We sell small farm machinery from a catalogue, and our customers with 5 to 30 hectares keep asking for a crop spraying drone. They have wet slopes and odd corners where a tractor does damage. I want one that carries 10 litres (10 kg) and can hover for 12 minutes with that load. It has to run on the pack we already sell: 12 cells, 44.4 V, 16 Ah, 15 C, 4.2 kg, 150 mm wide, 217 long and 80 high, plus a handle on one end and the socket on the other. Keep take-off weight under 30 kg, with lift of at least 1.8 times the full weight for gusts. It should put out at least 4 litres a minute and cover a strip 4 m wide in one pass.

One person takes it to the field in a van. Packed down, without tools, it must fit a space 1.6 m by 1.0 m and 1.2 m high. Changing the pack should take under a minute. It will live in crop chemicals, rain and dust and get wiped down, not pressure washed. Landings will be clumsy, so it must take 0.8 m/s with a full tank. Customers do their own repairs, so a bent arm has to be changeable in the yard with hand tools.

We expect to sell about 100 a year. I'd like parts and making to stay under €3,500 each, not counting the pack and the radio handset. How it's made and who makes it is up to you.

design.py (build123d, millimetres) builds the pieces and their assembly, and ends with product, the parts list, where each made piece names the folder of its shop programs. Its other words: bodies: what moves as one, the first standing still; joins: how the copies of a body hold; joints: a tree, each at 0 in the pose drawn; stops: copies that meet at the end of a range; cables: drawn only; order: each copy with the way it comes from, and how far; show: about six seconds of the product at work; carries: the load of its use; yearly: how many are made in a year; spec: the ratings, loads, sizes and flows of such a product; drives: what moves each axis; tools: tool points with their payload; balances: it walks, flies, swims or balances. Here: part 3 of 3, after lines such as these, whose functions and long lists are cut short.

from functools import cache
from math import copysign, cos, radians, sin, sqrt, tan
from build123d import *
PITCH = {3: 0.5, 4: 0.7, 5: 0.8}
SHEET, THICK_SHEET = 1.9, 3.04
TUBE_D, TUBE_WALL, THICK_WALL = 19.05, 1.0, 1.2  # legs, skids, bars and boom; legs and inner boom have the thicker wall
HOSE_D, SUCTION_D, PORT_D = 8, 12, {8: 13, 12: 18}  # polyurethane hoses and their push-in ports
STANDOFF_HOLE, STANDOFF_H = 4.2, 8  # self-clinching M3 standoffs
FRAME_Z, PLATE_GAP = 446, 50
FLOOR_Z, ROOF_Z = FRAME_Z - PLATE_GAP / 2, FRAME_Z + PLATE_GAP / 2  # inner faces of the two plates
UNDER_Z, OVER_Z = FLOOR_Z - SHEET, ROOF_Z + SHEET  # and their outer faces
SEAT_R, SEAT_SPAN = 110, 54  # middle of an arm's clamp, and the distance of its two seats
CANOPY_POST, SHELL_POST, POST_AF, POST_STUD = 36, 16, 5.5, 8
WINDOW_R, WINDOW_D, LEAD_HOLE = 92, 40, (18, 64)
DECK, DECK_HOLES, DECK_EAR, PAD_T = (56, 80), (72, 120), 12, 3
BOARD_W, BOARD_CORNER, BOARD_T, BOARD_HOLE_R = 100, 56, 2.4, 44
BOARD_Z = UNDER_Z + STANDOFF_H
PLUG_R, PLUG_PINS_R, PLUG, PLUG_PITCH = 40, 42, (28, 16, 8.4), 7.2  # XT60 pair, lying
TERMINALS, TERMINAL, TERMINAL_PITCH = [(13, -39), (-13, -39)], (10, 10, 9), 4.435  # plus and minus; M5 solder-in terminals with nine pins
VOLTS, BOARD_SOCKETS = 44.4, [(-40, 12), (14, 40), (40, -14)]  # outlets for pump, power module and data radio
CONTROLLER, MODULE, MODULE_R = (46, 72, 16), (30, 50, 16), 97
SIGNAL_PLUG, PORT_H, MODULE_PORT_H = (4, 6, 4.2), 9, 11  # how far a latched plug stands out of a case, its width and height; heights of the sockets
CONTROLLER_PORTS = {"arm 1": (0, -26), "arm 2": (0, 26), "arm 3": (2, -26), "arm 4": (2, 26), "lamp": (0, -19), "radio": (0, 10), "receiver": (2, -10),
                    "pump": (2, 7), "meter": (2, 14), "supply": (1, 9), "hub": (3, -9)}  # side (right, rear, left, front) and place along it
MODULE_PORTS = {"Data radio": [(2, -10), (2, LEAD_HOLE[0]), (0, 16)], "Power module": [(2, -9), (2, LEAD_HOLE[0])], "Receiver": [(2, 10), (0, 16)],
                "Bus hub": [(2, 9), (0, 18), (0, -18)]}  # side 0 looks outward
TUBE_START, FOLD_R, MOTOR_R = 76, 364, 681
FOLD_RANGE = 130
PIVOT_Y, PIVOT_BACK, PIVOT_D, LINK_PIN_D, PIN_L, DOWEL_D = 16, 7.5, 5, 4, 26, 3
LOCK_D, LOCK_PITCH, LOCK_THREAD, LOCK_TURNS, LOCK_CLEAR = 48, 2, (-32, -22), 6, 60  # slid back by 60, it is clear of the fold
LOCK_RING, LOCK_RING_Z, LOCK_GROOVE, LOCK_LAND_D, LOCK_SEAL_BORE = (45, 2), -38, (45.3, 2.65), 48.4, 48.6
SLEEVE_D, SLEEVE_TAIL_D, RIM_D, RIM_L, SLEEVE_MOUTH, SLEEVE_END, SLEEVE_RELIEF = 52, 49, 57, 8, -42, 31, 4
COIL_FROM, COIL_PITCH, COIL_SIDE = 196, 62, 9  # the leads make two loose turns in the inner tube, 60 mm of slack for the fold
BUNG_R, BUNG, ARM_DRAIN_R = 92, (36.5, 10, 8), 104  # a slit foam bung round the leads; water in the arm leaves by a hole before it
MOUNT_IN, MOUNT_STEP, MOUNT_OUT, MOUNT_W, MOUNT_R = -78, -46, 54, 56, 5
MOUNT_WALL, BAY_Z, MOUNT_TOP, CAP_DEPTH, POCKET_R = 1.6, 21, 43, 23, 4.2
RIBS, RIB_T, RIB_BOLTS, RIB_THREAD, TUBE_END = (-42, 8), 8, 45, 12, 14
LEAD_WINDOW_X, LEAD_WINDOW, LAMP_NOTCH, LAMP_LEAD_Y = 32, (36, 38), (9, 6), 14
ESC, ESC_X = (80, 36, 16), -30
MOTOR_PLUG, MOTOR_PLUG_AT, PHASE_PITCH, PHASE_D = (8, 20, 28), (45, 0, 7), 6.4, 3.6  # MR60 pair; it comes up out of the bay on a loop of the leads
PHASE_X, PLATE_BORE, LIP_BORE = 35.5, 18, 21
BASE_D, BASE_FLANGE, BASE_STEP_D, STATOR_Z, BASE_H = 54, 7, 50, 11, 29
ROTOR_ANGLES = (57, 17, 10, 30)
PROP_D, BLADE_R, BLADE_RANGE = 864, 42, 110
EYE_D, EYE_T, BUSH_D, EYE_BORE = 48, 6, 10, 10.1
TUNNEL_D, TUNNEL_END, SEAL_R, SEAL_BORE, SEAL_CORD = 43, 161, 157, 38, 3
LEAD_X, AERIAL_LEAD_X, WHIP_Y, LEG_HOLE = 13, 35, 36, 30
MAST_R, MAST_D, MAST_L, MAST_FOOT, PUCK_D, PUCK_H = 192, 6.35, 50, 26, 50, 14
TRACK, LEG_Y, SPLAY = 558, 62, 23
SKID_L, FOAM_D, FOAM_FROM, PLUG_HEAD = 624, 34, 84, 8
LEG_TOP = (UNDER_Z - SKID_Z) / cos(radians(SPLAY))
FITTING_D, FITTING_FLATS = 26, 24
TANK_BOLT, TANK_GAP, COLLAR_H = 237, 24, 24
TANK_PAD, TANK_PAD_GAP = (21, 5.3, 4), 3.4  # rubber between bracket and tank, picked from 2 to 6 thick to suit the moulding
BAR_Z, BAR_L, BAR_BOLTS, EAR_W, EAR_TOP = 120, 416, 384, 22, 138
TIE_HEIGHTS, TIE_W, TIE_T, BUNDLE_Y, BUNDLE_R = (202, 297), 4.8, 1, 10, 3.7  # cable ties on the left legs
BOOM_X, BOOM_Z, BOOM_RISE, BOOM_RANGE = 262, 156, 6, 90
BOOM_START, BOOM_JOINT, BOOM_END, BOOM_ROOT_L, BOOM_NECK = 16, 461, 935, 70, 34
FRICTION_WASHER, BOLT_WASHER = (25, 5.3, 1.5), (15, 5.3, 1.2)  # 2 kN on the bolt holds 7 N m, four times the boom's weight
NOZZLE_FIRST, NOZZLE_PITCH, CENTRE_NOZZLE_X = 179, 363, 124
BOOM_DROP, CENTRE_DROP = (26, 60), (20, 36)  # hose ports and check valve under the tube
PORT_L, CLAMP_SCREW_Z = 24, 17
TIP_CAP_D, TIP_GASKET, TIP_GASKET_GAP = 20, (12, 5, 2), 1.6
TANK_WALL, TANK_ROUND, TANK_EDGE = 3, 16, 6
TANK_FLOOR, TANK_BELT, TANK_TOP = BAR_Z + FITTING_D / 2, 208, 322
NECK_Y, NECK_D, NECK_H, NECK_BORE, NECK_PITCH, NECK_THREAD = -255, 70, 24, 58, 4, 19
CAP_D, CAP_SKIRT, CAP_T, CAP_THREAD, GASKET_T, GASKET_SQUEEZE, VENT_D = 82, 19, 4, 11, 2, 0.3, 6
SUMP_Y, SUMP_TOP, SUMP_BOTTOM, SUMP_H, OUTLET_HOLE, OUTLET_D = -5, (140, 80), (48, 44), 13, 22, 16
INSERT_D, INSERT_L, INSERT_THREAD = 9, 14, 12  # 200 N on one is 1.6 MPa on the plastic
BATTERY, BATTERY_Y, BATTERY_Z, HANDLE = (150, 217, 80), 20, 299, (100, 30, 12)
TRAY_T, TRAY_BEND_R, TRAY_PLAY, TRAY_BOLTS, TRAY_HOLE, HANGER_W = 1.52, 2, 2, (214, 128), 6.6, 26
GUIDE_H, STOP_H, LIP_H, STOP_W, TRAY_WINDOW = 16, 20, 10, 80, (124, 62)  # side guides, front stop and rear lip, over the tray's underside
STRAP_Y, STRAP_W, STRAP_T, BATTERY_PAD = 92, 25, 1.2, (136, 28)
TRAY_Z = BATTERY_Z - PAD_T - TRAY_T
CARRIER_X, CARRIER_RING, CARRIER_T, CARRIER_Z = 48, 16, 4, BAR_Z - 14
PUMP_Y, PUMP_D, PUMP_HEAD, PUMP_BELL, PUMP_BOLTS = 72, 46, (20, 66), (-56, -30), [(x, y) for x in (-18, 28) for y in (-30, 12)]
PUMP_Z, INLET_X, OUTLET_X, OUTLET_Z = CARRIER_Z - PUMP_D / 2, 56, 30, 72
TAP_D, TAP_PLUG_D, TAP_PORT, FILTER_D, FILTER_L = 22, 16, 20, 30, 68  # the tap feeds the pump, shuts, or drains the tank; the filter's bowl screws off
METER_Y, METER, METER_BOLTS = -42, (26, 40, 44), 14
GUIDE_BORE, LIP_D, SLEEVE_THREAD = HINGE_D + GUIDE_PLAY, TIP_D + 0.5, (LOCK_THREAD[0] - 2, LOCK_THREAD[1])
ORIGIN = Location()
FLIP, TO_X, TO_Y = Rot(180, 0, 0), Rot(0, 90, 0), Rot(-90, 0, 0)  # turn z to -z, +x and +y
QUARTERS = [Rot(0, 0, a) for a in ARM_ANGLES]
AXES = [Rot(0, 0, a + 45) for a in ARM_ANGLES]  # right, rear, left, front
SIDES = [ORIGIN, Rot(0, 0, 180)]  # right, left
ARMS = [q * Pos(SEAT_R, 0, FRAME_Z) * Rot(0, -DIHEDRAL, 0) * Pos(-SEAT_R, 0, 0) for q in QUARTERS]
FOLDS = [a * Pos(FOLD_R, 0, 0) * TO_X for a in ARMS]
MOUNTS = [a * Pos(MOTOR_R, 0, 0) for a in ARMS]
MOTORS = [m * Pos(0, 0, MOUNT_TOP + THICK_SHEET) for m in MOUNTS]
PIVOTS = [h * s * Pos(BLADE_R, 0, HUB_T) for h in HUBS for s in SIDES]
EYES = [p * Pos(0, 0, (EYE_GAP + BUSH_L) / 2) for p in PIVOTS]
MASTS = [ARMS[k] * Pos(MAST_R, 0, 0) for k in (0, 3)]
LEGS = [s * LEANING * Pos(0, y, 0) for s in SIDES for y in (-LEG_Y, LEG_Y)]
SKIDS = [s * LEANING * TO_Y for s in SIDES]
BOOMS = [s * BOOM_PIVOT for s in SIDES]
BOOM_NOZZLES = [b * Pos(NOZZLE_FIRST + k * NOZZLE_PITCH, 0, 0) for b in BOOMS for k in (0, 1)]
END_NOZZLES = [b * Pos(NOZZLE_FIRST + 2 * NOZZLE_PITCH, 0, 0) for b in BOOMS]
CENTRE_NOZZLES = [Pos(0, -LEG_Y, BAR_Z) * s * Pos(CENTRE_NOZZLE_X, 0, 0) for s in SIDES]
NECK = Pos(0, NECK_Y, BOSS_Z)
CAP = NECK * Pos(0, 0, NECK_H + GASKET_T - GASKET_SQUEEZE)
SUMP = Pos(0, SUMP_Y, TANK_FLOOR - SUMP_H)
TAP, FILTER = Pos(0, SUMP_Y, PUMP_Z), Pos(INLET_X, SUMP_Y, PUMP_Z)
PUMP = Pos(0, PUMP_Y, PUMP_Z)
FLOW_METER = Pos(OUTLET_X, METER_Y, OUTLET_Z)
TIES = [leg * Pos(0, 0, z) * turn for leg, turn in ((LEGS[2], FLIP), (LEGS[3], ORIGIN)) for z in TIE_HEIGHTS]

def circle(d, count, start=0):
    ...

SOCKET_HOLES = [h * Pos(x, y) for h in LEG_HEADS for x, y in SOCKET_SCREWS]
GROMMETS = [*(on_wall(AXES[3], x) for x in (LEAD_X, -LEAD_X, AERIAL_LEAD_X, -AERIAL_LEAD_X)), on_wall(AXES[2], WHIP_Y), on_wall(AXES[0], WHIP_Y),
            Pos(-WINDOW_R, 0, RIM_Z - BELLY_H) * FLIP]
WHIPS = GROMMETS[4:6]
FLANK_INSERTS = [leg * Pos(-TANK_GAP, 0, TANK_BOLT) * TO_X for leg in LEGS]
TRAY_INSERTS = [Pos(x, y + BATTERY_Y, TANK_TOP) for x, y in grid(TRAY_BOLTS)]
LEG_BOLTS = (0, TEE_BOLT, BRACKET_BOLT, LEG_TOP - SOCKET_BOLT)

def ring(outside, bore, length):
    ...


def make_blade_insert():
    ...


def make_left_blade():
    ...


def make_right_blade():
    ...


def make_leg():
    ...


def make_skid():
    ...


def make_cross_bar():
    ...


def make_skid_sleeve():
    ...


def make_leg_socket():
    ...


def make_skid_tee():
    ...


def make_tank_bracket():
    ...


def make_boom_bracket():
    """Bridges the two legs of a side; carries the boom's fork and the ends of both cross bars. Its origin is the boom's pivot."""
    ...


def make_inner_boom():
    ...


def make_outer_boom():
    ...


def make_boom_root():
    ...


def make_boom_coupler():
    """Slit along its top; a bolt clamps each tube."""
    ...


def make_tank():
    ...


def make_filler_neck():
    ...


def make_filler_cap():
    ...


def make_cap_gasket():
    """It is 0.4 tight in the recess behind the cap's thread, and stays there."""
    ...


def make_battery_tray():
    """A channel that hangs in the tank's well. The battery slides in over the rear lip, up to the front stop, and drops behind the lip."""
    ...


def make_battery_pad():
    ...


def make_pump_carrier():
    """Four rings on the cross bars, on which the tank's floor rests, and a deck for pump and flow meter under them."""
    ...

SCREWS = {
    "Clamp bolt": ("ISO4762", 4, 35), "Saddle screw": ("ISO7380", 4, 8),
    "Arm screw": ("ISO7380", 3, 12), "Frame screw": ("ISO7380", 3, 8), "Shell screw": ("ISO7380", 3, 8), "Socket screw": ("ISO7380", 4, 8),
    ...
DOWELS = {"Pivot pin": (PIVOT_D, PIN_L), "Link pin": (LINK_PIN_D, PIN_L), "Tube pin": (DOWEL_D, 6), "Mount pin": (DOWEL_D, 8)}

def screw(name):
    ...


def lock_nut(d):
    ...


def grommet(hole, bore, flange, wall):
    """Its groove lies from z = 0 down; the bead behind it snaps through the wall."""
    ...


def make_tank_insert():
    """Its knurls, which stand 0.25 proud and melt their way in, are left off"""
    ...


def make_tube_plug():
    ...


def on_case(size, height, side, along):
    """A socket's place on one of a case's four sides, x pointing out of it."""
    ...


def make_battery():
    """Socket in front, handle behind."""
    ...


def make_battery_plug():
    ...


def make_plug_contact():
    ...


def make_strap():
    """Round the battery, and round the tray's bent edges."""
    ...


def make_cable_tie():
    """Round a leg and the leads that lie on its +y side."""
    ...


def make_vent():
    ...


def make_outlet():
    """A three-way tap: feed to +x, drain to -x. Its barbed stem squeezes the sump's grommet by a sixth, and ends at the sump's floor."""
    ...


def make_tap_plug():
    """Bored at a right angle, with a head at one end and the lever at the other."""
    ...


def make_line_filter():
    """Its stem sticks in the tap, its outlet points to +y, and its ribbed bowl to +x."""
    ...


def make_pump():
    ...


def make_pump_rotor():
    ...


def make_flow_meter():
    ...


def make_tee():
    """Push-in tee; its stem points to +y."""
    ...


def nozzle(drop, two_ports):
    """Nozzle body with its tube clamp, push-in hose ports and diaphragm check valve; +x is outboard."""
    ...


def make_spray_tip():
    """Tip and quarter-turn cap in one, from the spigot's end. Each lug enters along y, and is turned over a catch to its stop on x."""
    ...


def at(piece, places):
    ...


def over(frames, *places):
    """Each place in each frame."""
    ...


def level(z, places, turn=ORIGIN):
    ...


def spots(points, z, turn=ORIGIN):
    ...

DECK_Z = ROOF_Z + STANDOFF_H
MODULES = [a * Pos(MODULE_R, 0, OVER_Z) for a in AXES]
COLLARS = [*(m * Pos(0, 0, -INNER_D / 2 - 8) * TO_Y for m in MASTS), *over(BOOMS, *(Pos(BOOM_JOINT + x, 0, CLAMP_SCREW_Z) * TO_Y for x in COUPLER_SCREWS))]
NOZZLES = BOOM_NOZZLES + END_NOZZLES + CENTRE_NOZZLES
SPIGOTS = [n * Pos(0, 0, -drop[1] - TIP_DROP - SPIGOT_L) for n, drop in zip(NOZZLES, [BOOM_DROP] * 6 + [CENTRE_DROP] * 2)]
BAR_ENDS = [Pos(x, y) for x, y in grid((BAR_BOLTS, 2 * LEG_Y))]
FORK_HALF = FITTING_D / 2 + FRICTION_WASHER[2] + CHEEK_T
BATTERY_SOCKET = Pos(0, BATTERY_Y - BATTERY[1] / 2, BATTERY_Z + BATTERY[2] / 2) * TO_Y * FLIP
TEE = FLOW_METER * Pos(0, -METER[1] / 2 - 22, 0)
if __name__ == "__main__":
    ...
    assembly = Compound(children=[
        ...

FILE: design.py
        *at(make_blade_insert(), EYES),  # Blade insert
        *at(make_left_blade(), EYES[0:2] + EYES[4:6]),  # Left blade
        *at(make_right_blade(), EYES[2:4] + EYES[6:8]),  # Right blade
        *at(make_leg_socket(), over(LEGS, Pos(0, 0, LEG_TOP))),  # Leg socket
        *at(screw("Socket screw"), level(FLOOR_Z, SOCKET_HOLES)),  # Socket screw
        *at(make_leg(), LEGS),  # Leg
        *at(make_skid_tee(), LEGS),  # Skid tee
        *at(make_skid(), SKIDS),  # Skid
        *at(make_skid_sleeve(), over(SKIDS, ORIGIN, FLIP)),  # Skid sleeve
        *at(make_tube_plug(), over(SKIDS, Pos(0, 0, SKID_L / 2), FLIP * Pos(0, 0, SKID_L / 2)) + over(BOOMS, TO_X * Pos(0, 0, BOOM_END))),  # Tube plug
        *at(screw("Leg bolt"), over(LEGS, *(Pos(FITTING_FLATS / 2, 0, z) * TO_X for z in LEG_BOLTS))),  # Leg bolt
        *at(lock_nut(4), over(LEGS, *(Pos(-FITTING_FLATS / 2, 0, z) * TO_X * FLIP for z in LEG_BOLTS))),  # Leg nut
        *at(make_tank_bracket(), over(LEGS, Pos(0, 0, TANK_BOLT))),  # Tank bracket
        *at(ring(*TANK_PAD), FLANK_INSERTS),  # Tank pad
        *at(screw("Tank bolt"), over(LEGS, Pos(FITTING_FLATS / 2, 0, TANK_BOLT) * TO_X)),  # Tank bolt
        *at(make_cable_tie(), TIES),  # Cable tie
        *at(make_boom_bracket(), BOOMS),  # Boom bracket
        *at(make_cross_bar(), [Pos(0, y, BAR_Z) * TO_X for y in (LEG_Y, -LEG_Y)]),  # Cross bar
        *at(screw("Bar bolt"), level(BAR_Z - TUBE_D / 2, BAR_ENDS, FLIP)),  # Bar bolt
        *at(lock_nut(4), level(EAR_TOP, BAR_ENDS)),  # Bar nut
        *at(make_boom_root(), BOOMS),  # Boom root
        *at(ring(*FRICTION_WASHER), over(BOOMS, TO_Y * Pos(0, 0, FITTING_D / 2), TO_Y * FLIP * Pos(0, 0, FITTING_D / 2))),  # Boom washer
        *at(ring(*BOLT_WASHER), over(BOOMS, TO_Y * Pos(0, 0, FORK_HALF), TO_Y * FLIP * Pos(0, 0, FORK_HALF))),  # Bolt washer
        *at(screw("Boom bolt"), over(BOOMS, TO_Y * Pos(0, 0, FORK_HALF + BOLT_WASHER[2]))),  # Boom bolt
        *at(lock_nut(5), over(BOOMS, TO_Y * FLIP * Pos(0, 0, FORK_HALF + BOLT_WASHER[2]))),  # Boom nut
        *at(make_inner_boom(), over(BOOMS, TO_X)),  # Inner boom
        *at(make_boom_coupler(), over(BOOMS, Pos(BOOM_JOINT, 0, 0))),  # Boom coupler
        *at(make_outer_boom(), over(BOOMS, TO_X)),  # Outer boom
        *at(screw("Collar bolt"), over(COLLARS, Pos(0, 0, 7))),  # Collar bolt
        *at(lock_nut(4), over(COLLARS, FLIP * Pos(0, 0, 7))),  # Collar nut
        *at(nozzle(BOOM_DROP, True), BOOM_NOZZLES),  # Boom nozzle
        *at(nozzle(BOOM_DROP, False), END_NOZZLES),  # End nozzle
        *at(nozzle(CENTRE_DROP, True), CENTRE_NOZZLES),  # Centre nozzle
        *at(screw("Nozzle screw"), over(NOZZLES, Pos(0, -6, CLAMP_SCREW_Z) * TO_Y * FLIP)),  # Nozzle screw
        *at(make_spray_tip(), SPIGOTS),  # Spray tip
        *at(ring(*TIP_GASKET), over(SPIGOTS, Pos(0, 0, -TIP_GASKET_GAP))),  # Tip gasket
        ORIGIN * make_tank(),  # Tank-1
        *at(make_tank_insert(), FLANK_INSERTS + TRAY_INSERTS),  # Tank insert
        NECK * make_filler_neck(),  # Filler neck-1
        CAP * make_filler_cap(),  # Filler cap-1
        CAP * FLIP * make_cap_gasket(),  # Cap gasket-1
        CAP * make_vent(),  # Vent-1
        SUMP * FLIP * grommet(OUTLET_HOLE, OUTLET_D, 30, TANK_WALL),  # Outlet grommet-1
        TAP * make_outlet(),  # Outlet-1
        TAP * make_tap_plug(),  # Tap plug-1
        FILTER * make_line_filter(),  # Line filter-1
        Pos(0, BATTERY_Y, TRAY_Z) * make_battery_tray(),  # Battery tray-1
        *at(make_battery_pad(), [Pos(0, BATTERY_Y + way * STRAP_Y, TRAY_Z + TRAY_T) for way in (-1, 1)]),  # Battery pad
        *at(screw("Tray screw"), over(TRAY_INSERTS, Pos(0, 0, TRAY_T))),  # Tray screw
        Pos(0, BATTERY_Y, BATTERY_Z) * make_battery(),  # Battery-1
        *at(make_strap(), [Pos(0, BATTERY_Y + y, BATTERY_Z) for y in (-STRAP_Y, STRAP_Y)]),  # Battery strap
        BATTERY_SOCKET * make_battery_plug(),  # Battery plug-1
        *at(make_plug_contact(), over([BATTERY_SOCKET], Pos(LEAD_X, 0, 0), Pos(-LEAD_X, 0, 0))),  # Plug contact
        ORIGIN * make_pump_carrier(),  # Pump carrier-1
        PUMP * make_pump(),  # Pump-1
        PUMP * make_pump_rotor(),  # Pump rotor-1
        FLOW_METER * make_flow_meter(),  # Flow meter-1
        TEE * make_tee(),  # Hose tee-1
        *at(screw("Pump screw"), spots([*((x, PUMP_Y + y) for x, y in PUMP_BOLTS), *((OUTLET_X + x, METER_Y) for x in (-METER_BOLTS / 2, METER_BOLTS / 2))], CARRIER_Z + CARRIER_T)),  # Pump screw
    ])


# ================================================================ product
FOUR, TWO = range(4), range(2)
SIDE_NAMES = ("right", "left")
X, Y, Z = Vector(1, 0, 0), Vector(0, 1, 0), Vector(0, 0, 1)


def one(piece, k):
    return f"{piece}-{k + 1}"


def some(piece, k, count):
    """The k-th batch of `count` copies."""
    return [one(piece, k * count + i) for i in range(count)]


def point(frame, *xyz):
    return [round(v, 3) for v in (frame * Pos(*xyz)).position]


def way(frame, direction):
    return [round(v, 6) for v in (frame * Pos(direction)).position - frame.position]


def made(material, finish, **more):
    return {"material": material, "finish": finish, **more}


def bought(name, finish, grams, material=None, **more):
    return {"bought": name, "finish": finish, "grams": grams, **({"material": material} if material else {}), **more}


def thread(d, start, end, male=False, pitch=None):
    return {"male": male, "d": d, "pitch": pitch or PITCH[d], "from": list(start), "to": list(end)}


def nozzle_body(kind, grams):
    return bought(f"nozzle body with tube clamp, check valve and bayonet spigot, {kind}", NYLON, grams, "acetal (POM)", threads=[thread(4, (0, 0.8, CLAMP_SCREW_Z), (0, 6, CLAMP_SCREW_Z))])


ALU, STRONG_ALU, SOFT_ALU, STAINLESS = "aluminium 6061-T6", "aluminium 7075-T6", "aluminium 5052-H32", "stainless steel 303"
BLACK, NYLON, TANK_COLOUR = "black anodised", "black plastic", "#f2c23c plastic"
MOTOR_KIT = "frameless brushless outrunner motor 8318, 36 slots, 42 poles, 100 rpm/V, 44.4 V 1500 W, peak 2.5 kW"
PUMP_UNIT = "diaphragm pump 5 l/min at 3 bar with push-in ports, brushless motor and driver, 44.4 V 60 W"
TAP_UNIT = "barbed tank outlet with three-way plug tap, 12 mm push-in port and drain spout"
MADE = {
    **{name: made(ALU, BLACK) for name in (
        "Bottom plate", "Top plate", "Deck", "Arm saddle", "Arm clamp", "Inner tube", "Outer tube", "Hinge tip", "Mast", "Propeller hub", "Hub plate",
        "Leg socket", "Leg", "Skid", "Cross bar", "Inner boom", "Outer boom")},
    **{name: made(ALU, "aluminium") for name in ("Mount housing", "Mount cap", "Motor plate", "Motor base", "Bell", "Inner spacer", "Blade insert")},
    **{name: made(STAINLESS, "stainless steel") for name in ("Motor shaft", "Retainer", "Blade bush")},
    **{name: made("PA12", NYLON) for name in ("Mast foot", "Skid tee", "Tank bracket", "Boom bracket", "Boom root", "Boom coupler", "Pump carrier")},
    **{name: made("PA6-GF30", "#1c1e22 plastic") for name in ("Left blade", "Right blade")},
    **{name: made("ASA", "#d3142f plastic") for name in ("Canopy", "Lower shell")},
    "Spacer": made(ALU, "red anodised"),
    "Battery tray": made(SOFT_ALU, BLACK),
    "Hinge root": made(ALU, BLACK, threads=[thread(LOCK_D, (0, 0, LOCK_THREAD[1]), (0, 0, LOCK_THREAD[0]), True, LOCK_PITCH)]),
    "Lock sleeve": made(ALU, BLACK, threads=[thread(LOCK_D, (0, 0, SLEEVE_THREAD[0]), (0, 0, SLEEVE_THREAD[1]), False, LOCK_PITCH)]),
    "Hinge link": made(STRONG_ALU, BLACK),
    "Power board": made("FR4", "green plastic"),
    **{name: made("foam", "black foam") for name in ("Damping pad", "Battery pad", "Cable bung")},
    "Rim gasket": made("foam", "#a81226 foam"),
    "Skid sleeve": made("foam", "#f3e6d0 foam"),
    "Tank": made("HDPE", TANK_COLOUR),
    "Filler neck": made("HDPE", TANK_COLOUR, threads=[thread(NECK_D, (0, 0, NECK_H), (0, 0, NECK_H - NECK_THREAD), True, NECK_PITCH)]),
    "Filler cap": made("acetal (POM)", NYLON, threads=[thread(NECK_D, (0, 0, -CAP_SKIRT), (0, 0, CAP_THREAD - CAP_SKIRT), False, NECK_PITCH)]),
    "Cap gasket": made("rubber FKM", "black rubber"),
}
BOUGHT = {
    **{name: {"bought": f"{standard} M{d}x{length}", "finish": "stainless steel"} for name, (standard, d, length) in SCREWS.items()},
    **{name: {"bought": f"ISO2338 {d}x{length}", "finish": "stainless steel"} for name, (d, length) in DOWELS.items()},
    **{name: {"bought": "ISO10511 M4", "finish": "stainless steel"} for name in ("Leg nut", "Bar nut", "Collar nut")},
    "Boom nut": {"bought": "ISO7040 M5", "finish": "stainless steel"},
    "Standoff": {"bought": f"STANDOFF M3x{STANDOFF_H}"},
    "Blade shim": bought("stainless shim washer 22 x 10.2 x 0.5", "stainless steel", 1.2, "stainless steel 304"),
    "Blade spring": {"bought": f"DIN137 M{BUSH_D}", "finish": "stainless steel"},
    "Lock ring": {"bought": "ORING {}x{}".format(*LOCK_RING)},
    "Fold spring": bought("two nested disc springs DIN 2093 A 10, 1.25 high when free, on a 0.5 shim", "stainless steel", 0.7, "stainless spring steel 301"),
    "Preload spring": bought("wave spring washer for a 24 mm bearing, 2 high when free, 60 N at 1", "stainless steel", 0.4, "stainless spring steel 301"),
    "Tank pad": bought("rubber washer M5, 21 x 4", "black rubber", 1.5, "rubber EPDM"),
    "Boom washer": bought("nylon penny washer 25 x 5.3 x 1.5", NYLON, 0.8, "PA6"),
    "Bolt washer": bought("large washer DIN 9021 M5, 15 x 5.3 x 1.2", "stainless steel", 1.5, "stainless steel 304"),
    "Cable tie": bought("cable tie 4.8 mm, weatherproof", NYLON, 0.7, "PA6", flexible=True),
    "Arm seal": {"bought": f"ORING {SEAL_BORE}x{SEAL_CORD}"},
    "Bearing outer ring": {"bought": "BEARING 6901"},
    "Bearing inner ring": {"bought": "BEARING 6901"},
    **{name: bought(f"hexagon standoff M3 x {length}, male and female", "aluminium", grams, "aluminium",
                    threads=[thread(3, (0, 0, 0), (0, 0, -POST_STUD), True), thread(3, (0, 0, length), (0, 0, length - 9))])
       for name, length, grams in (("Shell post", SHELL_POST, 1), ("Canopy post", CANOPY_POST, 2.5))},
    "Tank insert": bought("blind knurled heat-set insert M5 x 14, for a 9 mm socket", "stainless steel", 5, "stainless steel 316", threads=[thread(5, (0, 0, 0), (0, 0, -INSERT_THREAD))]),
    "Grommet": bought("slit rubber grommet 8 x 11", "black rubber", 0.6, "rubber EPDM"),
    "Plate grommet": bought("slit rubber grommet 8 x 11 for 2 mm sheet", "black rubber", 0.6, "rubber EPDM"),
    "Sealing washer": bought("rubber sealing washer M3, 8 x 1.5", "black rubber", 0.1, "rubber EPDM"),
    "Motor grommet": bought("rubber grommet 8 x 11 for 3 mm sheet", "black rubber", 0.7, "rubber EPDM"),
    "Outlet grommet": bought("tank grommet 16 x 22", "black rubber", 3, "rubber FKM"),
    "Tube plug": bought("ribbed end plug for 19 mm tube", "black rubber", 4, "rubber EPDM"),
    "Stator": bought(MOTOR_KIT, "copper", 320),
    "Magnet ring": bought(MOTOR_KIT, "steel", 170),

    "Speed controller": bought("potted brushless speed controller 6-14S 80 A", NYLON, 90),
    "Flight controller": bought("flight controller with inertial unit and barometer, 5 V 3 W", "dark grey paint", 70),
    "Receiver": bought("radio control receiver 2.4 GHz, 5 V 0.5 W", NYLON, 20),
    "Data radio": bought("telemetry radio 12 V 3 W", "dark grey paint", 35),
    "Power module": bought("power module 6-14S to 5 V 3 A, with voltage sensing and an input for a current sensor", NYLON, 35),
    "Bus hub": bought("CAN bus hub 5 V 0.3 W", NYLON, 20),
    "Satellite antenna": bought("satellite receiver and compass 5 V 0.5 W", "#b8702c plastic", 32),
    "Whip antenna": bought("elbow whip antenna 2.4 GHz", NYLON, 8),
    "Status lamp": bought("LED status lamp 5 V 1 W", "#ff3b30 plastic", 20),
    "Arm plug": bought("XT60 board socket with keyed plug, 60 A", "yellow plastic", 8),
    "Motor plug": bought("MR60 keyed three-pole plug and socket, 60 A", "yellow plastic", 9),
    "Main terminal": bought("solder-in power terminal M5 with cable lug, 85 A, 250 A for 10 s", "brass", 7, "brass"),
    "Arm fuse": bought("soldered board fuse 60 A, 75 V DC, opens within 1 s at 250 A", NYLON, 3),
    "Current sensor": bought("solder-in Hall current sensor, 100 A, 250 A for 10 s, 5 V 0.1 W", NYLON, 3),
    "Battery": bought("hard-cased lithium battery 12S 44.4 V 16 Ah 15 C with handle, keyed socket with pre-charge ring, protection board, 250 A fuse and thermistor", "dark grey plastic", 4200),
    "Battery plug": bought("keyed plug housing for two 8 mm contacts", NYLON, 14, "PA6"),
    "Plug contact": bought("gold-plated sprung bullet contact 8 mm, 110 A, 300 A for 10 s", "brass", 10, "brass"),
    "Battery strap": bought("webbing strap 25 mm with cam buckle", "black fabric", 18, "fabric"),
    "Vent": bought("barbed duckbill breather valve 6 mm", "black rubber", 1, "rubber FKM"),
    "Outlet": bought(TAP_UNIT, NYLON, 14, "PP"),
    "Tap plug": bought(TAP_UNIT, NYLON, 5, "PP"),
    "Line filter": bought("suction line filter 80 mesh with screw-off bowl, 12 mm stem and push-in port", NYLON, 26, "PP"),
    "Pump": bought(PUMP_UNIT, NYLON, 280,
                   threads=[thread(4, (x, y, PUMP_D / 2), (x, y, PUMP_D / 2 - 8)) for x, y in PUMP_BOLTS]),
    "Pump rotor": bought(PUMP_UNIT, BLACK, 70),
    "Flow meter": bought("turbine flow meter 0.3-6 l/min with 8 mm push-in ports, 5 V 0.1 W", NYLON, 35,
                         threads=[thread(4, (x, 0, CARRIER_Z - OUTLET_Z), (x, 0, CARRIER_Z - OUTLET_Z - 8)) for x in (-METER_BOLTS / 2, METER_BOLTS / 2)]),
    "Hose tee": bought("push-in stem tee 8 mm", NYLON, 7, "acetal (POM)"),
    "Boom nozzle": nozzle_body("two 8 mm push-in ports", 30),
    "End nozzle": nozzle_body("one 8 mm push-in port", 28),
    "Centre nozzle": nozzle_body("short, two 8 mm push-in ports", 24),
    "Spray tip": bought("flat fan spray tip 110-015 with quarter-turn bayonet cap", "#35c48f plastic", 3.5, "acetal (POM)"),
    "Tip gasket": bought("nozzle cap gasket 12 x 5 x 2", "black rubber", 0.3, "rubber FKM"),
}

BODIES, JOINTS, JOINS, DRIVES, STOPS = {"frame": ["Bottom plate-1"]}, [], [], [], []


def join(how, piece, *others):
    JOINS.extend([other, piece, how] for other in others)


def joint(name, kind, on, frame, place, axis, copies, **more):
    BODIES[name] = copies
    JOINTS.append({"name": name, "type": kind, "on": on, "moves": name, "at": point(frame, *place), "axis": way(frame, axis), **more})


def blade_copy(k, i):
    return one(("Left blade", "Right blade")[k % 2], k // 2 * 2 + i)


def parked(k, turns=0):
    """Hub across its arm, both blades folded back along it."""
    return {f"rotor {k + 1}": 90 - ROTOR_ANGLES[k] + 360 * turns * (1, -1)[k % 2], f"blade {k + 1}a": 80, f"blade {k + 1}b": -80}


LOCK_TRAVEL = MOTOR_R - FOLD_R + MOUNT_IN - SLEEVE_END
for k in FOUR:
    arm, lock, rotor = f"arm {k + 1}", f"lock {k + 1}", f"rotor {k + 1}"
    joint(arm, "hinge", "frame", ARMS[k], (FOLD_R - PIVOT_BACK, PIVOT_Y, 0), Z,
          [one(p, k) for p in ("Hinge tip", "Hinge link", "Outer tube", "Mount housing", "Mount cap", "Mount pin", "Speed controller", "Motor plug", "Motor plate", "Motor grommet", "Motor base", "Stator", "Preload spring")]
          + some("Link pin", k, 2) + some("Tube pin", k, 2)[1:] + some("Bearing outer ring", k, 2) + [c for p in ("Cap bolt", "Plate screw", "Motor screw") for c in some(p, k, 4)]
          + ["Status lamp-1"] * (k == 0),
          range=[0, FOLD_RANGE], after={f"{lock}.slide": LOCK_CLEAR, **parked(k), f"rotor {(k + 1) % 4 + 1}": -ROTOR_ANGLES[(k + 1) % 4]},
          holds_by=[one("Fold spring", 2 * k), one("Hinge link", k)])
    # The nut is captive on the outer arm, on which it turns and slides; for its first six turns the root's thread leads it.
    joint(lock, "turn-slide", arm, FOLDS[k], (0, 0, 0), Z, [one("Lock sleeve", k)], range={"slide": [0, LOCK_TRAVEL], "turn": [0, 360 * LOCK_TURNS]},
          holds_by=[one("Lock ring", k), one("Lock sleeve", k)])
    STOPS += [{"joint": f"{lock}.slide", "at": travel, "between": [one("Lock sleeve", k), one(piece, k)]} for travel, piece in ((0, "Hinge tip"), (LOCK_TRAVEL, "Mount housing"))]
    joint(rotor, "hinge", arm, MOTORS[k], (0, 0, 0), Z,
          [one(p, k) for p in ("Bell", "Motor shaft", "Magnet ring", "Inner spacer", "Retainer", "Retainer screw", "Propeller hub", "Hub plate")]
          + some("Hub screw", k, 4) + some("Blade shim", k, 4) + [c for p in ("Bearing inner ring", "Blade bush", "Blade spring", "Blade bolt") for c in some(p, k, 2)])
    DRIVES.append({"joint": rotor, "by": [one("Stator", k), one("Magnet ring", k)], "rated": 3.4, "peak": 5.7, "speed": 4000 * 6, "brake": False})
    for i in TWO:
        joint(f"blade {k + 1}{'ab'[i]}", "hinge", rotor, PIVOTS[2 * k + i], (0, 0, 0), Z, [blade_copy(k, i), one("Blade insert", 2 * k + i)],
              range=[-BLADE_RANGE, BLADE_RANGE], holds_by=[one("Blade shim", 4 * k + 2 * i), one("Blade insert", 2 * k + i)])
        join("overmould", one("Blade insert", 2 * k + i), blade_copy(k, i))
    STOPS += [{"joint": arm, "at": angle, "between": [one("Hinge tip", k), one("Hinge root", k)]} for angle in (0, FOLD_RANGE)]
    join("clamp", one("Inner tube", k), one("Arm saddle", k), one("Arm clamp", k))
    join("press", one("Inner tube", k), one("Cable bung", k))
    join("glue", one("Inner tube", k), one("Hinge root", k))
    join("press", one("Inner tube", k), one("Arm seal", k))  # it only lies round the tube, and the shells squeeze it by 18%
    join("press", one("Hinge root", k), one("Pivot pin", k), one("Tube pin", 2 * k))
    join("press", one("Hinge tip", k), *some("Link pin", k, 2), one("Tube pin", 2 * k + 1))
    join("press", one("Hinge link", k), *some("Link pin", k, 2))
    join("glue", one("Outer tube", k), one("Hinge tip", k))
    join("clamp", one("Outer tube", k), one("Mount housing", k), one("Mount cap", k))
    join("press", one("Mount cap", k), one("Mount pin", k))
    join("glue", one("Mount housing", k), one("Speed controller", k))  # heat-conducting tape, which peels off
    join("snap", one("Motor plate", k), one("Motor grommet", k))
    join("glue", one("Motor base", k), one("Stator", k), one("Bearing outer ring", 2 * k + 1))  # the lower outer ring slides on its spring
    join("press", one("Bell", k), one("Motor shaft", k), one("Magnet ring", k))  # with retaining compound
    # threadlocker, which a key undoes; the other screws in metal have it too, except the shell's
    for nut, screws in (("Motor shaft", [one("Retainer screw", k)]), ("Bell", some("Hub screw", k, 4)), ("Propeller hub", some("Blade bolt", k, 2))):
        join("glue", one(nut, k), *screws)
for k, side in enumerate(SIDE_NAMES):
    joint(f"{side} boom", "hinge", "frame", BOOMS[k], (0, 0, 0), -Y,
          [one(p, k) for p in ("Boom root", "Inner boom", "Boom coupler", "Outer boom", "End nozzle")] + some("Boom nozzle", k, 2)
          + some("Collar bolt", k + 1, 2) + some("Collar nut", k + 1, 2) + [one("Tube plug", k + 4)] + [one(p, n) for p in ("Nozzle screw", "Spray tip", "Tip gasket") for n in (2 * k, 2 * k + 1, k + 4)],
          range=[0, BOOM_RANGE], holds_by=[one("Boom washer", 2 * k), one("Boom root", k)])  # under folded arms it rises to 60 only
    STOPS += [{"joint": f"{side} boom", "at": angle, "between": [one("Boom root", k), one("Boom bracket", k)]} for angle in (0, BOOM_RANGE)]
    join("glue", one("Inner boom", k), one("Boom root", k))
    join("clamp", one("Inner boom", k), one("Boom coupler", k), one("Boom nozzle", 2 * k))
    join("clamp", one("Outer boom", k), one("Boom coupler", k), one("Boom nozzle", 2 * k + 1), one("End nozzle", k))
    join("press", one("Outer boom", k), one("Tube plug", k + 4))
    join("press", one("Skid", k), *some("Tube plug", k, 2))
    join("glue", one("Skid", k), *some("Skid sleeve", k, 2))
    join("clamp", one("Inner tube", 3 * k), one("Mast foot", k))
    join("glue", one("Mast", k), one("Mast foot", k), one("Satellite antenna", k))
    join("clamp", "Cross bar-2", one("Centre nozzle", k))
    join("glue", one("Cross bar", k), "Pump carrier-1")
    JOINS += [[one("Battery strap", k), held, "tie"] for held in ("Battery-1", "Battery tray-1")]
    join("tie", one("Leg", k + 2), *some("Cable tie", k, 2))
joint("pump", "hinge", "frame", PUMP, (0, 0, 0), X, ["Pump rotor-1"])
DRIVES.append({"joint": "pump", "by": ["Pump-1", "Pump rotor-1"], "rated": 0.15, "peak": 0.3, "speed": 3000 * 6, "brake": False})
joint("tap", "hinge", "frame", TAP, (0, 0, 0), Y, ["Tap plug-1"], holds_by=["Outlet-1", "Tap plug-1"])  # 0 feeds the pump, 90 shuts, -90 drains
joint("cap", "screw", "frame", CAP, (0, 0, 0), Z, ["Filler cap-1", "Cap gasket-1", "Vent-1"], pitch=NECK_PITCH, range=[0, 1620], comes_out=True)
NOZZLE_COPIES = some("Boom nozzle", 0, 4) + some("End nozzle", 0, 2) + some("Centre nozzle", 0, 2)
for k, body in enumerate(NOZZLE_COPIES):
    join("snap", body, one("Spray tip", k))
join("press", "Bottom plate-1", *some("Standoff", 0, 4))
join("snap", "Top plate-1", *some("Plate grommet", 0, 2))
join("press", "Top plate-1", *some("Standoff", 1, 4))
join("solder", "Power board-1", *some("Arm plug", 0, 4), *some("Main terminal", 0, 2), *some("Arm fuse", 0, 4), "Current sensor-1")
join("glue", "Damping pad-1", "Deck-1", "Flight controller-1")  # the foam is self-adhesive, as are battery pads and rim gaskets
MODULE_COPIES = ["Data radio-1", "Power module-1", "Receiver-1", "Bus hub-1"]
join("glue", "Top plate-1", *MODULE_COPIES)  # mounting tape, which peels off
join("snap", "Lower shell-1", *some("Grommet", 0, len(GROMMETS)))
join("glue", "Lower shell-1", *some("Rim gasket", 0, 4))
for k in TWO:
    join("snap", one("Grommet", k + 4), one("Whip antenna", k))
join("glue", "Mount housing-1", "Status lamp-1")  # mounting tape
join("weld", "Tank-1", "Filler neck-1")  # spin weld
join("press", "Tank-1", *some("Tank insert", 0, 8))  # hot: the plastic flows into the knurls
join("snap", "Tank-1", "Outlet grommet-1")
join("snap", "Outlet grommet-1", "Outlet-1")
join("snap", "Filler cap-1", "Vent-1")
join("press", "Filler cap-1", "Cap gasket-1")
for copy in some("Plug contact", 0, 2):
    join("press", copy, "Battery plug-1", "Battery-1")  # fast in the plug; in the battery's socket it springs, and a hand pulls it
join("glue", "Battery tray-1", *some("Battery pad", 0, 2))
join("press", "Outlet-1", "Line filter-1")
join("press", "Flow meter-1", "Hose tee-1")  # a push-in collet and its O-ring, as at every hose's end


# ---------------------------------------------------------------- order of assembly
def put(copies, direction=None, travel=40, frame=ORIGIN):
    step = {"put": [copies] if isinstance(copies, str) else copies}
    return step if direction is None else {**step, "from": way(frame, direction), "travel": travel}


def group(name, steps, *how):
    return [{"group": name, "steps": steps}, put("@" + name, *how)]


def motor_steps(k):
    m = MOTORS[k]
    bearings = [[one(p, 2 * k + i) for p in ("Bearing outer ring", "Bearing inner ring")] for i in TWO]
    bell = [put(one("Bell", k)), put(one("Motor shaft", k), Z, 60, m), put(one("Magnet ring", k), -Z, 40, m)]
    return [put(one("Motor base", k)), put(one("Stator", k), Z, 40, m), put(bearings[1], -Z, 40, m), put(one("Inner spacer", k), -Z, 40, m),
            put(bearings[0], -Z, 20, m), *group(f"bell {k + 1}", bell, Z, 50, m), put(one("Retainer", k), -Z, 20, m), put(one("Retainer screw", k), -Z, 20, m),
            put(one("Preload spring", k), -Z, 20, m), put(one("Motor plate", k), -Z, 20, m), put([*some("Motor screw", k, 4), one("Motor grommet", k)], -Z, 20, m)]


def arm_steps(k):
    a = ARMS[k]
    outer = [put(one("Hinge tip", k)), put(one("Hinge link", k), Y, 20, a), put(some("Link pin", k, 2), Z, 40, a),
             put(one("Outer tube", k), X, 50, a), put(one("Tube pin", 2 * k + 1), Z, 50, a)]
    cap = [put(one("Mount cap", k)), put(one("Mount pin", k), Z, 30, a)]
    mast = [put(one("Mast foot", k // 3), -X, 130, a), put(one("Collar bolt", k // 3), Y, 40, a), put(one("Collar nut", k // 3), -Y, 30, a),
            put(one("Mast", k // 3), Z, 20, a), put(one("Satellite antenna", k // 3), Z, 20, a)]
    return [put(one("Hinge root", k)), put(one("Lock ring", k), X, 50, a), put(one("Inner tube", k), -X, 80, a), put(one("Tube pin", 2 * k), Z, 50, a), put(one("Cable bung", k), -X, 40, a),
            *mast * (k in (0, 3)), put(one("Arm seal", k), -X, 100, a),
            *group(f"outer arm {k + 1}", outer, X, 30, a), put(some("Fold spring", k, 2), Y, 20, a), put(one("Pivot pin", k), Z, 40, a), put(one("Lock sleeve", k), X, 390, a),
            put(one("Mount housing", k), Z, 40, a), *group(f"mount cap {k + 1}", cap, -Z, 40, a), put(some("Cap bolt", k, 4), -Z, 50, a),
            put(one("Speed controller", k), Z, 40, a), put(one("Motor plug", k), Z, 60, a), *[put("Status lamp-1", X, 20, a)] * (k == 0),
            *group(f"motor {k + 1}", motor_steps(k), Z, 30, a), put(some("Plate screw", k, 4), Z, 60, a)]


def propeller_steps(k):
    def from_above(*batches):
        return [put(copies, Z, 40, MOTORS[k]) for copies in batches]

    shims = some("Blade shim", k, 4)
    blades = [step for i in TWO for step in group(f"moulding {2 * k + i + 1}", [put(one("Blade insert", 2 * k + i)), put(blade_copy(k, i), Z, 20, MOTORS[k])], Z, 40, MOTORS[k])]
    return [*from_above(one("Propeller hub", k), some("Blade bush", k, 2), some("Blade spring", k, 2), shims[0::2]), *blades,
            *from_above(shims[1::2], one("Hub plate", k), some("Hub screw", k, 4), some("Blade bolt", k, 2))]


def leg_bolts(k, *which):
    """Cross bolts and nuts on both legs of side k; they work as pins, and the lock nuts are only drawn snug."""
    return [put([one(piece, 8 * k + 4 * leg + n) for leg in TWO for n in which], direction, 40, LEGS[2 * k]) for piece, direction in (("Leg bolt", X), ("Leg nut", -X))]


def gear_steps(k):
    leg = LEGS[2 * k]
    ends = [(one("Skid tee", 2 * k + 1 - i), one("Skid sleeve", 2 * k + i), one("Tube plug", 2 * k + i), Y * (1 - 2 * i)) for i in TWO]
    skid = [put(one("Skid", k)), *(put(copy, out, travel, leg) for *copies, out in ends for copy, travel in zip(copies, (280, 240, 30)))]
    return [put(some("Leg", k, 2), -Z, 60, leg), *leg_bolts(k, 3), put(some("Tank bracket", k, 2), -Z, 250, leg), put(one("Boom bracket", k), -Z, 190, leg), *leg_bolts(k, 2),
            *group(f"skid {k + 1}", skid, -Z, 50, leg), *leg_bolts(k, 0, 1)]


def nozzle_steps(n, travel):
    frame = NOZZLES[n]
    tip = [put(one("Spray tip", n)), put(one("Tip gasket", n), Z, 20, frame)]
    bayonet = {**put(f"@tip {n + 1}", -Z, 20, frame), "turn": {"at": point(frame, 0, 0, 0), "axis": way(frame, Z), "angle": -90}}
    return [put(NOZZLE_COPIES[n], X, travel, frame), put(one("Nozzle screw", n), -Y, 25, frame), {"group": f"tip {n + 1}", "steps": tip}, bayonet]


def boom_steps(k):
    b = BOOMS[k]
    boom = [put(one("Boom root", k)), put(one("Inner boom", k), X, 70, b), *nozzle_steps(2 * k, 320), put(one("Boom coupler", k), X, 40, b), put(one("Outer boom", k), X, 40, b),
            put(some("Collar bolt", k + 1, 2), Y, 30, b), put(some("Collar nut", k + 1, 2), -Y, 20, b), *nozzle_steps(2 * k + 1, 430), *nozzle_steps(k + 4, 70), put(one("Tube plug", k + 4), X, 30, b)]
    return [*group(f"boom {k + 1}", boom, X, 60, b), put(some("Boom washer", k, 2), Z, 50, b),
            *(put(copy, side, 70, b) for side, *copies in ((Y, one("Bolt washer", 2 * k), one("Boom bolt", k)), (-Y, one("Bolt washer", 2 * k + 1), one("Boom nut", k))) for copy in copies)]


ORDER = [
    put("Bottom plate-1"), put(some("Standoff", 0, 4), -Z, 20), put(some("Spacer", 0, 8), Z, 20),
    put(some("Arm saddle", 0, 4), Z, 20), put(some("Frame screw", 0, 4) + some("Shell post", 0, 4) + some("Saddle screw", 0, 16), -Z, 20),
    *group("lower shell", [put("Lower shell-1"), *(put(one("Grommet", k), Z, 20, g) for k, g in enumerate(GROMMETS)),
                           *(put(one("Whip antenna", k), Z, 20, g) for k, g in enumerate(WHIPS)), put(some("Rim gasket", 0, 4), Z, 20)], -Z, 120),
    put(some("Sealing washer", 0, 4), -Z, 20), put(some("Shell screw", 0, 4), -Z, 20),
    *(put(some("Leg socket", k, 2), -Z, 50, LEGS[2 * k]) for k in TWO), put(some("Socket screw", 0, 12), Z, 90),
    *group("power board", [put("Power board-1"), put(some("Arm plug", 0, 4) + some("Main terminal", 0, 2) + some("Arm fuse", 0, 4) + ["Current sensor-1"], Z, 20)], Z, 90), put(some("Frame screw", 2, 4), Z, 90),
    *(step for k in FOUR for step in group(f"whole arm {k + 1}", arm_steps(k), Z, 160)),
    put(some("Arm clamp", 0, 4), Z, 140),
    *group("top plate", [put("Top plate-1"), put(some("Standoff", 1, 4), -Z, 20), put(some("Plate grommet", 0, 2), Z, 20)], Z, 120),
    put(some("Arm screw", 0, 4) + some("Clamp bolt", 0, 16) + some("Frame screw", 1, 4) + some("Canopy post", 0, 4), Z, 170),
    *(step for k in TWO for step in gear_steps(k)),
    *group("tank", [put("Tank-1"), put("Filler neck-1", Z, 20), *(put(some("Tank insert", k, 2), X, 40, LEGS[2 * k]) for k in TWO), put(some("Tank insert", 1, 4), Z, 50), put("Outlet grommet-1", -Z, 20),
                    put("Battery tray-1", Z, 40), put(some("Tray screw", 0, 4) + some("Battery pad", 0, 2), Z, 50)], -Y, 480),
    *(put(some("Tank pad", k, 2), Z, 40, LEGS[2 * k]) for k in TWO), *(put(some("Tank bolt", k, 2), X, 60, LEGS[2 * k]) for k in TWO),
    *group("pump unit", [put("Pump carrier-1"), put(["Pump-1", "Pump rotor-1"], -Z, 20), put("Flow meter-1", -Z, 20), put(some("Pump screw", 0, 6), Z, 40), put("Hose tee-1", -Y, 30),
                         put(some("Cross bar", 0, 2), X, 280), *nozzle_steps(6, 120), *nozzle_steps(7, 120)], -Z, 160),
    put(some("Bar bolt", 0, 4), -Z, 150), {"put": some("Bar nut", 0, 4)[0::2], "path": [[0, 0, 9], [0, 300, 0]]}, {"put": some("Bar nut", 0, 4)[1::2], "path": [[0, 0, 9], [0, -300, 0]]},
    put(["Outlet-1", "Tap plug-1"], -Z, 150), put("Line filter-1", X, 40), {"put": some("Cable tie", 0, 4), "in_place": "tied"}, *(step for k in TWO for step in boom_steps(k)),
    put(["Deck-1", *MODULE_COPIES], Z, 120), put(some("Frame screw", 3, 4), Z, 120), put("Damping pad-1", Z, 120), put("Flight controller-1", Z, 120),
    put("Canopy-1", Z, 160), put(some("Sealing washer", 1, 4), Z, 90), put(some("Shell screw", 1, 4), Z, 90), *(step for k in FOUR for step in propeller_steps(k)),
    *group("filler cap", [put("Filler cap-1"), put("Cap gasket-1", -Z, 30), put("Vent-1", Z, 20)], Z, 40),
    {"put": ["Battery-1"], "path": [[0, 0, LIP_H], [0, 320, 0]]}, {"put": some("Battery strap", 0, 2), "in_place": "threaded"},
    *group("battery plug", [put("Battery plug-1"), put(some("Plug contact", 0, 2), -Y, 60)], -Y, 40),
]


# ---------------------------------------------------------------- cables and hoses
def cable(d, finish, *stretches):
    """Each stretch is a body, a frame and corners in it; the corners are rounded to 3.6 diameters where there is room."""
    corners = [(body, Vector(point(frame, *p))) for body, frame, *points in stretches for p in points]
    runs = [b - a for (_, a), (_, b) in zip(corners, corners[1:])]
    points = [(*corners[0], runs[0].normalized())]
    for (body, corner), before, after in zip(corners[1:], runs, runs[1:]):
        come, go, turn = before.normalized(), after.normalized(), radians(before.get_angle(after))
        reach = min(max(3.6 * d * tan(turn / 2), 6), (corner - points[-1][1]).length - 0.2, after.length - 0.5)
        bulge = (go - come).normalized() * reach * tan(turn / 4) if turn > 0.01 else Vector()
        points += [(body, corner - come * reach, come), (body, corner + bulge, (come + go).normalized()), (body, corner + go * reach, go)] if turn > 0.25 else [(body, corner, (come + go).normalized())]
    points.append((*corners[-1], runs[-1].normalized()))
    return {"d": d, "finish": finish, "through": [[body, [round(v, 2) for v in p], [round(v, 3) for v in heading]] for body, p, heading in points]}


def along_arm(k, y, z, *tip):
    """Through the bung, the slack turns and the fold, to the given corners in the motor mount."""
    bung = [(r, copysign(2.2, y), z / 2) for r in (BUNG_R - 2, BUNG_R + BUNG[2] + 8)]
    turns = [("frame", ARMS[k] * Rot(60 * n, 0, 0), (COIL_FROM + n * COIL_PITCH / 6, copysign(COIL_SIDE, y), copysign(COIL_SIDE, z))) for n in range(13)]
    return [("frame", ARMS[k], *bung, (SEAT_R + 50, y, z)), *turns, ("frame", ARMS[k], (FOLD_R - 14, y, z)), (f"arm {k + 1}", ARMS[k], (FOLD_R + 24, y, z)), (f"arm {k + 1}", MOUNTS[k], *tip)]


def from_controller(name, *corners):
    """From a plug of the flight controller, through corners that are given from its back."""
    return "frame", Pos(0, 0, PORT_Z) * on_case(CONTROLLER, 0, *CONTROLLER_PORTS[name]) * Pos(SIGNAL_PLUG[0], 0), (0, 0, 0), *corners


def to_module(k, port, *corners):
    """Through corners that are given from the back of a module's plug, to that plug."""
    return "frame", MODULES[k] * on_case(MODULE, MODULE_PORT_H, *list(MODULE_PORTS.values())[k][port]) * Pos(SIGNAL_PLUG[0], 0), *corners, (0, 0, 0)


def into_arm(k, name, y):
    """Down through the hatch, into the mouth of arm k."""
    return [from_controller(name, (10, 0, 0), (10, 0, FRAME_Z + 5 - PORT_Z)), ("frame", ARMS[k], (TUBE_START - 4, y, 4))]


def down_leg(k, x, d):
    """Down the outer side of left leg k, under its two ties and over the tank's bracket."""
    side, tied, over_bracket = (1 if k == 3 else -1), (TUBE_D + d) / 2, (FITTING_D + d) / 2 + 0.6
    run = [(tied + 7, 349), (tied, TIE_HEIGHTS[1] + 20), (tied, TIE_HEIGHTS[1] - 14), (over_bracket, TANK_BOLT + 20), (over_bracket, TANK_BOLT - 14), (tied, TIE_HEIGHTS[0] + 8), (tied, TIE_HEIGHTS[0] - 8)]
    return "frame", LEGS[k], (x - 20, side * (tied + 9), 375), *((x, side * y, z) for y, z in run)


def hose(*stretches):
    return cable(HOSE_D, "#6d6470 plastic", *stretches)


RED, DARK, PORT_Z, MODULE_Z, PLUG_Z = "red rubber", "black rubber", DECK_Z + SHEET + PAD_T + PORT_H, OVER_Z + MODULE_PORT_H, BOARD_Z + BOARD_T + PLUG[2] / 2
ESC_END = ESC_X + ESC[0] / 2
# Rails. 44.4 V, 76 A in a loaded hover (81 A with the tank brim-full and the pump on), 220 A for seconds at full thrust: battery, its pre-charge ring, keyed plug, 8 AWG pair, power board.
#   Pulling the plug cuts every drive; the radio disarms them.
#   Power board, 60 A fuse, XT60, 12 AWG pair in each arm: 80 A speed controller, three phase leads with an MR60 plug, motor; position from back EMF, no encoder or brake.
#   A rotor lifts 69 N at 2800 rpm (2.5 N m, 19 A) and 140 N at 4000 rpm (5 N m, 55 A).
#   Power board, 5 A fuse: pump and its driver (1.4 A). Power board, 3 A fuse: power module and the board's 12 V regulator. Both outlets are JST VH.
#   The power module's outlet has two more poles, for the 5 V and the signal of the current sensor, through which all the pack's current runs.
# 12 V, 0.5 A from the power board, by a smaller JST XH: data radio. 5 V, 3 A from the power module: flight controller, and from it receiver, bus hub, satellite antennas, lamp and flow meter.
# The speed controllers' own leads run the length of the arm. At the folds they lie in a braided sleeve, which isn't drawn
# Signals: flight controller to each speed controller, to the pump's driver and to the lamp; flow meter, receiver, data radio and bus hub to the flight controller; current sensor to it through the power module.
# Receiver and data radio each have a whip antenna.
# Liquid: sump, tap, filter, pump, flow meter, tee, then from nozzle to nozzle along each half of the boom.
CABLES = []
for k in FOUR:
    for pole, finish in ((1, RED), (-1, DARK)):
        CABLES.append(cable(4.2, finish, ("frame", QUARTERS[k], (PLUG_R + PLUG[0], pole * PLUG_PITCH / 2, PLUG_Z), (TUBE_START - 1, pole * PLUG_PITCH / 2, PLUG_Z)),
                            *along_arm(k, pole * 6.5, -4, (TUBE_END - 16, pole * 9, -5), (33, pole * 15, -5), (33, pole * 15, 27), (ESC_END, pole * 15, 27))))
    CABLES.append(cable(2.5, DARK, *into_arm(k, f"arm {k + 1}", -3), *along_arm(k, -6.5, 4, (TUBE_END - 16, -8, 4), (27, -10.5, 4), (27, -10.5, 25), (ESC_END, -10.5, 25))))
    plug_x, _, plug_z = MOTOR_PLUG_AT
    for pole, (x, y), finish in zip((0, 1, -1), circle(4.3, 3), ("yellow rubber", RED, DARK)):
        across = pole * PHASE_PITCH
        to_plug = [(ESC_END, 4 * pole, 30), (22, 4 * pole, 30), (22, 4 * pole, -19), (plug_x, across, -19), (plug_x, across, plug_z - MOTOR_PLUG[2] / 2)]
        to_winding = [(plug_x, across, plug_z + MOTOR_PLUG[2] / 2), (plug_x, across, 27), (PHASE_X + x, y, 35), (PHASE_X + x, y, MOUNT_TOP + THICK_SHEET + STATOR_Z - 3.5)]
        CABLES += [cable(PHASE_D, finish, (f"arm {k + 1}", MOUNTS[k], *corners)) for corners in (to_plug, to_winding)]
CABLES.append(cable(2.5, DARK, *into_arm(0, "lamp", 3), *along_arm(0, 6.5, 4, (TUBE_END - 16, 8, 4), (32, 10.5, 3.3), (42, LAMP_LEAD_Y, 3.3), (MOUNT_OUT, LAMP_LEAD_Y, 3.3))))
for k, (pole, finish) in enumerate(((1, RED), (-1, DARK))):
    x, z, entry = pole * LEAD_X, BATTERY_SOCKET.position.Z, GROMMETS[k].position.Z
    CABLES.append(cable(7, finish, ("frame", ORIGIN, (x, BATTERY_SOCKET.position.Y - 30, z), (x, -186, z), (x, -186, entry - 3.5), (x, -130, entry + 2), (x, -80, entry), (x, TERMINALS[k][1] - TERMINAL[1] / 2, entry - 1))))
    mast = MASTS[k] * Pos(0, 0, MAST_FOOT + MAST_L)
    CABLES.append(cable(2.8, DARK, ("frame", mast, (0, -pole * 12, 0), (0, -pole * 12, -30), (0, -pole * 34, -58)), ("frame", GROMMETS[2 + k], (0, 0, 30), (0, 0, -13)), to_module(3, 1 + k, (22, pole * 10, 0))))
CABLES += [
    *(cable(2.5, DARK, ("frame", whip, (0, 0, -5), (0, 0, -15)), to_module(k, -1, (21, 8, 0))) for whip, k in zip(WHIPS, (2, 0))),
    *(cable(2.5, DARK, from_controller(name, (14, 0, 0)), to_module(k, 0, (10, 0, 0))) for k, name in enumerate(("radio", "supply", "receiver", "hub"))),
    *(cable(2.8, RED, ("frame", frame, (*BOARD_SOCKETS[1], PLUG_Z + 3), (*LEAD_HOLE, PLUG_Z + 3), (*LEAD_HOLE, MODULE_Z)), to_module(k, 1)) for frame, k in ((AXES[0], 1), (AXES[3], 0))),
    cable(3.5, DARK, ("frame", ORIGIN, (*BOARD_SOCKETS[0], PLUG_Z + 3), (-62, 9, PLUG_Z + 3), (-WINDOW_R + 1.5, 1.4, PLUG_Z + 3), (-WINDOW_R + 1.5, 1.4, 382), (-103, 45, 358)), down_leg(2, -1.4, 3.5),
          ("frame", ORIGIN, (-201, 100, 155), (-146, 108, PUMP_Z + 6), (-16, 116, PUMP_Z + 6), (-16, PUMP_Y + PUMP_D / 2 - 2, PUMP_Z + 6))),
    cable(2.5, DARK, from_controller("pump", (10, 0, 0)), ("frame", ORIGIN, (-37, -7, 450), (-66, -7, 445), (-WINDOW_R - 2.2, 0.9, 445), (-WINDOW_R - 2.2, 0.9, 384), (-108, 44, 362)), down_leg(2, 1.8, 2.5),
          ("frame", ORIGIN, (-206, 102, 152), (-150, 112, PUMP_Z), (-10, 122, PUMP_Z), (-10, PUMP_Y + PUMP_D / 2 - 2, PUMP_Z))),
    cable(2.5, DARK, from_controller("meter", (10, 0, 0)), ("frame", ORIGIN, (-37, -14, 452), (-66, -12, 450), (-WINDOW_R, -2.4, 450), (-WINDOW_R, -2.4, 384), (-106, -45, 361)), down_leg(3, 0, 2.5),
          ("frame", ORIGIN, (-203, -100, 152), (-170, -92, 84), (-160, -28, 84), (-60, METER_Y, 96), (OUTLET_X - METER[0] / 2, METER_Y, 96))),
    cable(SUCTION_D, "#6d6470 plastic", ("frame", FILTER, (0, TAP_PORT, 0)), ("frame", PUMP, (INLET_X, -PUMP_D / 2 - 12, 0))),
    hose(("frame", ORIGIN, (OUTLET_X, PUMP_Y - PUMP_D / 2 - 12, OUTLET_Z), (OUTLET_X, METER_Y + METER[1] / 2 + 10, OUTLET_Z))),
]
for k, (side, sags) in enumerate(zip(SIDE_NAMES, ((12, 12), (42, 48)))):
    out, boom, port = 1 - 2 * k, f"{side} boom", -BOOM_DROP[0]
    CABLES.append(hose(("frame", TEE, (out * 18, 0, 0), (out * 37, 0, 0)), ("frame", CENTRE_NOZZLES[k], (-PORT_L - 19, 0, -CENTRE_DROP[0]), (-PORT_L, 0, -CENTRE_DROP[0]))))
    CABLES.append(hose(("frame", CENTRE_NOZZLES[k], (PORT_L, 0, -CENTRE_DROP[0]), (PORT_L + 26, 0, -CENTRE_DROP[0] - 1)), ("frame", SIDES[k], (212, -out * 36, 108), (BOOM_X, -out * 36, BOOM_Z - 6)),
                       (boom, BOOMS[k], (45, -out * 32, -12), (NOZZLE_FIRST - PORT_L - 45, 0, port - 3), (NOZZLE_FIRST - PORT_L, 0, port))))  # past the pivot's end, so that folding takes no slack
    for n, sag in enumerate(sags):
        start, end = NOZZLE_FIRST + n * NOZZLE_PITCH + PORT_L, NOZZLE_FIRST + (n + 1) * NOZZLE_PITCH - PORT_L
        CABLES.append(hose((boom, BOOMS[k], (start, 0, port), (start + 50, 0, port), ((start + end) / 2 - 25, 0, port - sag), ((start + end) / 2 + 25, 0, port - sag), (end - 60, 0, port), (end, 0, port))))


def spinning(turns):
    return {"pump": 360 * turns, **{f"rotor {k + 1}": 360 * turns * (1, -1)[k % 2] for k in FOUR}}


def locks(turns, slide=0):
    return {name: value for k in FOUR for name, value in ((f"lock {k + 1}.turn", 360 * turns), (f"lock {k + 1}.slide", slide or turns * LOCK_PITCH))}


product = {
    "name": "Crop spraying quadcopter",
    "yearly": 100,
    "pieces": {**{name: {"folder": name.lower().replace(" ", "_"), **piece} for name, piece in MADE.items()}, **BOUGHT},
    "bodies": BODIES, "joins": JOINS, "joints": JOINTS, "stops": STOPS, "drives": DRIVES, "cables": CABLES, "order": ORDER,
    "tools": [{"on": "Tank-1", "at": [0, -52, TANK_BELT], "payload_kg": 10}],
    "carries": [{"on": ["Tank-1"], "newtons": 100}],
    "balances": True,
    "spec": {"grams": 15500, "volts": VOLTS, "run_hours": 0.2,
             "loads": [{"on": "Motor plate-1", "newtons": 140, "way": way(MOTORS[0], Z), "at": point(MOTORS[0], 0, 0, 0)}],  # one rotor at full thrust
             "flows": [{"of": "water", "bar": 0, "in": point(NECK, 0, 0, 10), "out": point(FILTER, 0, TAP_PORT - 3, 0), "open": {"tap": 0}, "shut": {"tap": 90}, "bore": 6},
                       {"of": "water", "bar": 3, "in": point(END_NOZZLES[0], 2 - PORT_L, 0, -BOOM_DROP[0]), "out": point(SPIGOTS[4], 0, 0, -6.7), "bore": 0.9}]},
    "show": [
        {"move": spinning(6), "seconds": 2.2, "steady": True},
        {"move": {**locks(LOCK_TURNS), **{name: angle for k in FOUR for name, angle in parked(k, 6).items()}}, "seconds": 0.8},
        {"move": locks(LOCK_TURNS, LOCK_CLEAR), "seconds": 0.3},
        {"move": {f"arm {k + 1}": FOLD_RANGE for k in FOUR}, "seconds": 1.2},
        {"move": {f"{side} boom": 60 for side in SIDE_NAMES}, "seconds": 0.8},
        {"move": {f"{side} boom": 0 for side in SIDE_NAMES}, "seconds": 0.6},
        {"move": {f"arm {k + 1}": 0 for k in FOUR}, "seconds": 1},
        {"move": locks(LOCK_TURNS), "seconds": 0.3},
        {"move": {**locks(0), **{f"blade {k + 1}{letter}": 0 for k in FOUR for letter in "ab"}}, "seconds": 0.6},
    ],
}
